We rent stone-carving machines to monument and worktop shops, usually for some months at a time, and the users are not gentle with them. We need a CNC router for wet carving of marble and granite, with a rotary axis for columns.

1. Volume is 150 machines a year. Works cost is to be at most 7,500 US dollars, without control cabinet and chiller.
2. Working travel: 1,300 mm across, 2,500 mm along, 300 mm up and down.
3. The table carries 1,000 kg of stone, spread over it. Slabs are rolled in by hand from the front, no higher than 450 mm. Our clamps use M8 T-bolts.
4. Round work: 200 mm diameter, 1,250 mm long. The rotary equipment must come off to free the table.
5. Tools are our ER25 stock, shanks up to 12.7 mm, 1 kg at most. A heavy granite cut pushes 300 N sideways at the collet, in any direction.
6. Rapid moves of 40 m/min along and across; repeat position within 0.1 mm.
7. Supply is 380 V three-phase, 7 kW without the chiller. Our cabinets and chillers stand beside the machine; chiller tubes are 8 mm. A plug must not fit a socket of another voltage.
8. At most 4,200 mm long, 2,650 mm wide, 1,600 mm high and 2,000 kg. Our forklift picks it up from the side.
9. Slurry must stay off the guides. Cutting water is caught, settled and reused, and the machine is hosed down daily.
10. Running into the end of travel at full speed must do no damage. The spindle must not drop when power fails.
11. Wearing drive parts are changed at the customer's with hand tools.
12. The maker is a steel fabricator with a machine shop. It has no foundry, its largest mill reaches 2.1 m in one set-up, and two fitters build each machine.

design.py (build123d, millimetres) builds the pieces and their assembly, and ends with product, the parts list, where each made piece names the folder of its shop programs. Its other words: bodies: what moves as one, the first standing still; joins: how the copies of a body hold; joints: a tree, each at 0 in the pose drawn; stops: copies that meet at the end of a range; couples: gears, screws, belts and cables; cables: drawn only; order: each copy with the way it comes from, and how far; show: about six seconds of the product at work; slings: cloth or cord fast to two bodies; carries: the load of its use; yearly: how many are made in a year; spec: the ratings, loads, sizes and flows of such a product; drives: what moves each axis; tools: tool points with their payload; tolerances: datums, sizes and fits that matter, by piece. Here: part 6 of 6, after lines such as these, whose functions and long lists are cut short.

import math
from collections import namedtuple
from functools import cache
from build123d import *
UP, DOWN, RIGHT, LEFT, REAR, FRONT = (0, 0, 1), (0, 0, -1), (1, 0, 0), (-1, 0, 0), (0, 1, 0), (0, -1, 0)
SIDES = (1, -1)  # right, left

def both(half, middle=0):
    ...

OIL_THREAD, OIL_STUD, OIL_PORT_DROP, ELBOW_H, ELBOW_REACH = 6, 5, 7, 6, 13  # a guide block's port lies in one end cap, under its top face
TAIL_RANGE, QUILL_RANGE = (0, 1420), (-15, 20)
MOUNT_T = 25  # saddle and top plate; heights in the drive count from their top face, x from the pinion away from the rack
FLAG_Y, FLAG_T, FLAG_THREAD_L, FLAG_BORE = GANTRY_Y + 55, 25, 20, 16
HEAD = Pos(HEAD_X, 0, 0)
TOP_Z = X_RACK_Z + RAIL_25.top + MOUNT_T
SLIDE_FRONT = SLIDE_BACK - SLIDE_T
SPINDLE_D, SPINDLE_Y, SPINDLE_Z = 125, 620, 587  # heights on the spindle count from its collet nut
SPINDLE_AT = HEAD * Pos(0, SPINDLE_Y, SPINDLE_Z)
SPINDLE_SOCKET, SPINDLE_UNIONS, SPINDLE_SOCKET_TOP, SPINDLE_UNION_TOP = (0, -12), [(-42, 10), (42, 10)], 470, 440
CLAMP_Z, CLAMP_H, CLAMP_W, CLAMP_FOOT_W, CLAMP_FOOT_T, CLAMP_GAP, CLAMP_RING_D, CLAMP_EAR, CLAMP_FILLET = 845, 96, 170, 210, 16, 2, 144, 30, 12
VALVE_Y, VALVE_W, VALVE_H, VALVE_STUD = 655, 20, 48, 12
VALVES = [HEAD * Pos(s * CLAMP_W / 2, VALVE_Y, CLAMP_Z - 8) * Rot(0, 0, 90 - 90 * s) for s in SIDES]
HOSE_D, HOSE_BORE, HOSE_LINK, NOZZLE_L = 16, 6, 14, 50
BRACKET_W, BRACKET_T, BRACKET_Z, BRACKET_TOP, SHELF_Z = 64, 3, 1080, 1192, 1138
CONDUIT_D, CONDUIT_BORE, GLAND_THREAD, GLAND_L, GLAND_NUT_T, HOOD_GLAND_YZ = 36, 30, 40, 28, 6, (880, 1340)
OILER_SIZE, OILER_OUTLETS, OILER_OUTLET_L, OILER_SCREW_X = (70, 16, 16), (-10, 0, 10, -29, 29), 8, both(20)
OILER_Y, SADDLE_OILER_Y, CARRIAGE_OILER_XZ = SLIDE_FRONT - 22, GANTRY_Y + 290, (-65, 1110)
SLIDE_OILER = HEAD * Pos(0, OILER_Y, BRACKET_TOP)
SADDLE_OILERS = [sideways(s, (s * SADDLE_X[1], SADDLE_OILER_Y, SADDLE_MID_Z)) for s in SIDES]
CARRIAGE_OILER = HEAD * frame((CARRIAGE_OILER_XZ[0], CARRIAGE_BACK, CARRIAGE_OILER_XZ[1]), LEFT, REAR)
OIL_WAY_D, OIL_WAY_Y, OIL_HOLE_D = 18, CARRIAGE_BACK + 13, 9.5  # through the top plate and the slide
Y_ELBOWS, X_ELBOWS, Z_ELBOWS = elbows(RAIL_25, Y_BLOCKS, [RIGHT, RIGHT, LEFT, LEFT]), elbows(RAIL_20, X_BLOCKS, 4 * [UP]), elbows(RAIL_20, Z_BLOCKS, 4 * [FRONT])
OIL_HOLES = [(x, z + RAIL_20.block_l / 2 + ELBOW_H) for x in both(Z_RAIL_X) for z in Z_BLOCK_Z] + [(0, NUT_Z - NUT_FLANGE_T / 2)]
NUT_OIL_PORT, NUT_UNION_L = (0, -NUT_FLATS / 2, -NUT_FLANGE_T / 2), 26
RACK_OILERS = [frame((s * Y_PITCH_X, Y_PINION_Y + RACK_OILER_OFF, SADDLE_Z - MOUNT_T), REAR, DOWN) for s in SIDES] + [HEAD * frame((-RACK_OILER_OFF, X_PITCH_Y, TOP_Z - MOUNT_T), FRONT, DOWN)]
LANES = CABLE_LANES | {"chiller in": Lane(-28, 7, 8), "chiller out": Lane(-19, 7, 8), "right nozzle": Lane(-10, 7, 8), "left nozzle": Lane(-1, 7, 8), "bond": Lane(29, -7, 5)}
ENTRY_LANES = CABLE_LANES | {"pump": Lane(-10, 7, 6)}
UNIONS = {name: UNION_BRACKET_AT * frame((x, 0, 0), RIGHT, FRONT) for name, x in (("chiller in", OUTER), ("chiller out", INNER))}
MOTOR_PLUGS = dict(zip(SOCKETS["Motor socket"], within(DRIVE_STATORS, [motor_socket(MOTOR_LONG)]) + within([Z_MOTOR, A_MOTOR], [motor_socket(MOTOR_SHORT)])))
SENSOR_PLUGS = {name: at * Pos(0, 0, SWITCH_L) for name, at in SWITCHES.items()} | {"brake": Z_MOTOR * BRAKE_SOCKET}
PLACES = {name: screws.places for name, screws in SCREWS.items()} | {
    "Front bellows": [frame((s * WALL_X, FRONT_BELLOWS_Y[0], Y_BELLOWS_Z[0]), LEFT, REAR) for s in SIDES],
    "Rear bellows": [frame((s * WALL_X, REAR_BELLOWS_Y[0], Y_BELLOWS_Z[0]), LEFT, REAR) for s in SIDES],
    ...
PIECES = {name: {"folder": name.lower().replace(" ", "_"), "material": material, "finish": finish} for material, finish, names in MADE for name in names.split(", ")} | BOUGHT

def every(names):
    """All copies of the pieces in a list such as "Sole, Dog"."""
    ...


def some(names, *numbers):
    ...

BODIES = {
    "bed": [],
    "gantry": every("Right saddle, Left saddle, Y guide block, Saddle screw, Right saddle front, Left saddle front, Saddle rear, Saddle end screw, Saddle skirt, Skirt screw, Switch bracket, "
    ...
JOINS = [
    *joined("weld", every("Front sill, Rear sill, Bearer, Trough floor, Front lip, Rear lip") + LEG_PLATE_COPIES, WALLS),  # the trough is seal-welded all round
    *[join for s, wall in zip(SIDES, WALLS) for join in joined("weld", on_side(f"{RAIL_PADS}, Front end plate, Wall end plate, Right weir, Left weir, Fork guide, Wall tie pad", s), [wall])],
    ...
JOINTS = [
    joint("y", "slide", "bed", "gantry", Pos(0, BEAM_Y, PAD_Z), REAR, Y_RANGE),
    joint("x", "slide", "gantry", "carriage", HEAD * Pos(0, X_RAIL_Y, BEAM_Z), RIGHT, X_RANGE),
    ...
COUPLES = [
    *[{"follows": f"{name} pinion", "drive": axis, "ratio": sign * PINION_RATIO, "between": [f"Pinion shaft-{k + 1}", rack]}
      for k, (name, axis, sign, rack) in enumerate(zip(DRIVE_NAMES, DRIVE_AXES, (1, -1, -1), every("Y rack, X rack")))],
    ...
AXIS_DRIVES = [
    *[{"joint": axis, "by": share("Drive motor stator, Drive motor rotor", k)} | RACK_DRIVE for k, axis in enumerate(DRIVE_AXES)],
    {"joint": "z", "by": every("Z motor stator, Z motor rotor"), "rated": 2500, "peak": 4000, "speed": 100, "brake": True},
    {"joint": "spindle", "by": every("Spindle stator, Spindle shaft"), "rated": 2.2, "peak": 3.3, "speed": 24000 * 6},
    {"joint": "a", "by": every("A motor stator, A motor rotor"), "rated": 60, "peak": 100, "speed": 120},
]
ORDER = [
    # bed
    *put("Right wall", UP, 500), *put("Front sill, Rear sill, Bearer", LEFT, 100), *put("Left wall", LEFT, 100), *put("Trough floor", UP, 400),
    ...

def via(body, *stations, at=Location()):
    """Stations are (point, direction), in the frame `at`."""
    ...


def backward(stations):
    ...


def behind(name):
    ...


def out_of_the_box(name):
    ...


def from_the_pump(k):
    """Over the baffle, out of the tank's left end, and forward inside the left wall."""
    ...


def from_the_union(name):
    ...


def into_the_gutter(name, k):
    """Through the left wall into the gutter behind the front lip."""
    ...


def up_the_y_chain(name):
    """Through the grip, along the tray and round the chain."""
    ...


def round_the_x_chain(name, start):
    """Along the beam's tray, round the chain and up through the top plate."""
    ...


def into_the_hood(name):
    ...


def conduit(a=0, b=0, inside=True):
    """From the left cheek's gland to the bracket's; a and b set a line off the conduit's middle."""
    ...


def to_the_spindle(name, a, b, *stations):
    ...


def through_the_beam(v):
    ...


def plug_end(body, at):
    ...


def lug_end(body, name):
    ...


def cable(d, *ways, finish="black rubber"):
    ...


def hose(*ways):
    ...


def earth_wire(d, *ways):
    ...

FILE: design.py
def oil_tube(body, oiler, outlet, stations, elbow, at=HEAD):
    """From a distributor's outlet to an elbow's, or to the ball nut's union."""
    start = via(body, ((outlet, -OILER_SIZE[1] / 2 - OILER_OUTLET_L, OILER_SIZE[2] / 2), FRONT), at=oiler)
    end = via(body, ((ELBOW_REACH, 0, ELBOW_H), LEFT), at=elbow) if elbow else via(body, ((0, 0, NUT_UNION_L + 3), DOWN), at=PLACES["Oil union"][0])
    return cable(3, start, via(body, *stations, at=at), end, finish="clear")


def saddle_tubes(s, oiler, front, rear, rack):
    """Under the saddle and over the rack."""
    ways = {-10: ([((945, 740, 646), (-0.3, -1, 0))], rack), 0: ([((912, 720, 644), FRONT), ((908, 630, 647), FRONT)], front), 10: ([((920, 858, 647), (-1, 0.5, 0))], rear)}
    return [oil_tube("gantry", oiler, s * off, [((s * x, y, z), (s * u, v, w)) for (x, y, z), (u, v, w) in [((1004, SADDLE_OILER_Y + off, 640), LEFT), *way]], elbow, Location())
            for off, (way, elbow) in ways.items()]


def carriage_tube(outlet, x, y, elbow, *stations):
    return oil_tube("carriage", CARRIAGE_OILER, outlet, [((x, y, TOP_Z + 2), DOWN), ((x, y, TOP_Z - MOUNT_T + 1), DOWN), *stations], elbow)


def slide_tube(outlet, side, hole, elbow=None):
    x, z = hole
    beside = ((x or side * 44, SLIDE_FRONT - 25, min(z + 25, BRACKET_TOP + 3)), REAR if z > SHELF_Z else (0, 0.3, -1) if x else (-0.7, 0, -0.7))
    return oil_tube("slide", SLIDE_OILER, outlet, [((outlet + 30 * side, OILER_Y - 34 - 4 * (not x), BRACKET_TOP + 8), (side, 0, 0)), beside, ((x, SLIDE_FRONT - 8, z), REAR)], elbow)


# The cabinet and the chiller stand apart and are left out; their lines end at the connector box and at the two unions under it.
# Rails: 380 V three-phase through isolator, 25 A breaker, type B residual current device and contactor; from it the 7.5 kW inverter (380 V, 17 A),
# a 70 V 20 A motor supply and a 24 V 6.5 A supply, each with its fuse.
# The stop button opens the contactor, which cuts the inverter, the 70 V rail, the pump and the brake's output.
# Earth: a 10 mm2 conductor from the cabinet is screwed to the supply earth lug, and stays when plugs are drawn; 6 mm2 bonds lead on to the gantry and the carriage.
# Spindle, 12 A: inverter, which trips above that, spindle socket, 4 x 2.5 mm2 screened. Its earth core goes to the spindle's case and to a lug in the box.
# Y right, Y left and X motors, 6 A, Z and A motors, 4.2 A: five 7.2 A drivers on 70 V, motor sockets 1 to 5, 4 x 1.5 mm2 each; their screens earth the motors' cases.
# Z brake, 0.5 A, and pump, 2.5 A: relay outputs on 24 V, output sockets 1 and 2, 2 x 0.75 mm2 each. No encoders.
# Home switches Y right, Y left, X, Z and A, 10 mA each: 24 V and controller inputs 1 to 5, signal sockets 1 to 5, 3 x 0.34 mm2 each.
# Water: the chiller feeds the spindle's jacket through the unions; the pump in the tank feeds the two nozzles, and the trough leads their water back.
CABLES = [
    cable(CONDUIT_D, conduit(inside=False), finish="black plastic"),
    cable(LANES["spindle"].d, to_the_spindle("spindle", 0, 0, ((SPINDLE_SOCKET[0], SPINDLE_Y + SPINDLE_SOCKET[1], SPINDLE_Z + SPINDLE_SOCKET_TOP), DOWN))),
    *[hose(from_the_union(name), to_the_spindle(name, -7, b, ((x, SPINDLE_Y + y, SPINDLE_Z + SPINDLE_UNION_TOP), DOWN))) for name, b, (x, y) in zip(UNIONS, both(7), SPINDLE_UNIONS)],
    *[hose(from_the_pump(k), via("bed", ((-1062 + 9 * k, 585 - 9 * k, 405), (0, 0.4, -0.9))),
           to_the_spindle(name, 7, 7 * s, ((66 * s, SPINDLE_Y + 5, 1055), (0.6 * s, 0, -0.8)), ((100 * s, SPINDLE_Y + 18, 960), (0.1 * s, 0.1, -1)),
                          (((CLAMP_W + VALVE_W) / 2 * s, VALVE_Y, VALVES[0].position.Z + VALVE_H / 2), DOWN))) for k, (name, s) in enumerate(zip(("right nozzle", "left nozzle"), SIDES))],
    cable(ENTRY_LANES["pump"].d, out_of_the_box("pump"), via("bed", ((-1068, 530, 410), (0, 0.4, 0.9))), backward(from_the_pump(2))),
    cable(LANES["y right"].d, up_the_y_chain("y right"), through_the_beam(8), via("gantry", ((1071, 800, 850), FRONT)), plug_end("gantry", MOTOR_PLUGS["y right"])),
    cable(LANES["y left"].d, up_the_y_chain("y left"), via("gantry", ((-1110, 930, 680), (-0.5, -1, 0.4)), ((-1110, 820, 800), (0.2, -0.7, 0.7))), plug_end("gantry", MOTOR_PLUGS["y left"])),
    cable(LANES["x"].d, into_the_hood("x"), via("carriage", ((-106, 1031, 1170), UP), at=HEAD), plug_end("carriage", MOTOR_PLUGS["x"])),
    cable(LANES["z"].d, into_the_hood("z"), via("carriage", ((-70, 1055, 1250), UP), ((0, 900, 1387), FRONT), at=HEAD), plug_end("carriage", MOTOR_PLUGS["z"])),
    cable(8, into_the_gutter("a", 0), via("bed", ((215, 133, 380), UP)), plug_end("bed", MOTOR_PLUGS["a"])),
    cable(LANES["brake"].d, into_the_hood("brake"), via("carriage", ((-92, 1015, 1260), UP), ((0, 900, 1414), FRONT), at=HEAD), plug_end("carriage", SENSOR_PLUGS["brake"])),
    cable(LANES["z home"].d, into_the_hood("z home"), via("carriage", ((-85, 950, 1170), (0, -0.8, 0.6)), ((40, 910, 1240), (1, 0, 0.4)), at=HEAD), plug_end("carriage", SENSOR_PLUGS["z home"])),
    cable(LANES["x home"].d, into_the_hood("x home"), via("carriage", ((-88, 900, 1125), FRONT), ((0, 835, 1130), RIGHT), ((95, 850, 1085), DOWN), at=HEAD), plug_end("carriage", SENSOR_PLUGS["x home"])),
    cable(LANES["y right home"].d, up_the_y_chain("y right home"), through_the_beam(-8), via("gantry", ((1150, 780, 780), FRONT), ((1140, 580, 730), (-0.4, -1, 0)), ((1045, FLAG_Y - 8, 746), LEFT)),
          plug_end("gantry", SENSOR_PLUGS["y right home"])),
    cable(LANES["y left home"].d, up_the_y_chain("y left home"), via("gantry", ((-1080, 940, 660), (-0.6, -1, 0.2)), ((-1135, 780, 725), FRONT), ((-1135, 580, 730), (0.4, -1, 0)), ((-1045, FLAG_Y - 8, 746), RIGHT)),
          plug_end("gantry", SENSOR_PLUGS["y left home"])),
    cable(4, into_the_gutter("a home", 1), via("bed", ((285, 140, 370), UP), ((295, 150, 500), UP)), plug_end("bed", SENSOR_PLUGS["a home"])),
    earth_wire(3.5, behind("spindle"), via("bed", ((-1020, 405, 360), (0.4, 0.6, 0.7))), lug_end("bed", "spindle")),
    earth_wire(LANES["bond"].d, backward(lug_end("bed", "bed")), up_the_y_chain("bond"), via("gantry", ((-1005, 1002, 800), (0.3, 0, 1)), ((-900, 990, 880), RIGHT)), lug_end("gantry", "gantry")),
    earth_wire(LANES["bond"].d, backward(lug_end("gantry", "beam")), round_the_x_chain("bond", -560), via("carriage", ((-66, 1040, 1055), REAR), at=HEAD), lug_end("carriage", "carriage")),
    *[tube for k, s in enumerate(SIDES) for tube in saddle_tubes(s, SADDLE_OILERS[k], *Y_ELBOWS[2 * k:2 * k + 2], RACK_OILERS[k])],
    *[carriage_tube(10 * s, -1.7 * s, OIL_WAY_Y - 5, elbow, ((-1.7 * s, OIL_WAY_Y - 5, 870), DOWN)) for s, elbow in zip(SIDES, X_ELBOWS[:2])],
    *[carriage_tube(29 * s, -5 * s, OIL_WAY_Y - 5, elbow) for s, elbow in zip(SIDES, X_ELBOWS[2:])],
    carriage_tube(0, 0, OIL_WAY_Y + 4, RACK_OILERS[2], ((-8, 822, 987), (-0.5, 1, 0))),
    *[slide_tube(math.copysign(29 if z > SHELF_Z else 10, x), math.copysign(1, x), (x, z), elbow) for (x, z), elbow in zip(OIL_HOLES, Z_ELBOWS)],
    slide_tube(0, 1, OIL_HOLES[-1]),
]


def water(inlet, outlet, bore):
    return {"of": "water", "bar": 2, "in": list(inlet.position), "out": list(outlet.position), "bore": bore}


FLOWS = [water(*(SPINDLE_AT * Pos(x, y, SPINDLE_UNION_TOP - 2) for x, y in SPINDLE_UNIONS), 3),
         *[water(valve * Pos(VALVE_W / 2, 0, VALVE_H / 2 - 2), nozzle * Pos(0, 0, NOZZLE_L - 2), 3) for valve, nozzle in zip(VALVES, PLACES["Nozzle"])]]

product = {
    "name": "Four-axis stone CNC router 1325",
    "yearly": 150,
    "pieces": PIECES,
    "bodies": BODIES,
    "joins": JOINS,
    "joints": JOINTS,
    "stops": [{"joint": "tailstock", "at": at, "between": ["Tail post-3", post]} for at, post in zip(TAIL_RANGE, some("Tail post", 1, 2))],
    "couples": COUPLES,
    "drives": AXIS_DRIVES,
    "tools": [{"on": "Collet nut-1", "at": list(SPINDLE_AT.position), "payload_kg": 1}],
    "slings": [*[[copy, "bed", "gantry"] for copy in every("Front bellows, Rear bellows")],
               *[[copy, "gantry", "carriage"] for copy in every("Left beam bellows, Right beam bellows")], ["Slide bellows-1", "carriage", "slide"]],
    "cables": CABLES,
    "order": ORDER,
    "show": [
        {"move": {"x": 435, "y": 250, "z": 75, "spindle": 1440}, "seconds": 1},
        {"move": {"z": -25, "a": 120, "spindle": 2880}, "seconds": 1},
        {"move": {"y": 700, "a": 300, "spindle": 5040}, "seconds": 1.5, "steady": True},
        {"move": {"x": -450, "z": -200, "spindle": 7920}, "seconds": 2},
        {"move": {"x": 0, "y": 0, "z": 0, "a": 360, "spindle": 10800}, "seconds": 2},
    ],
    "tolerances": {"together": [["Right beam foot", "Right saddle"], ["Left beam foot", "Left saddle"], ["Carriage", "Upper bearing block"], ["Clamp base", "Slide plate"]]},
    "carries": [{"on": every("Table strip"), "newtons": 10000}],
    "spec": {"grams": 1643000, "volts": 380, "watts": 7000, "flows": FLOWS,
             "loads": [{"on": "Collet nut-1", "newtons": 300, "way": list(way), "at": list(SPINDLE_AT.position)} for way in (RIGHT, REAR)]},
}
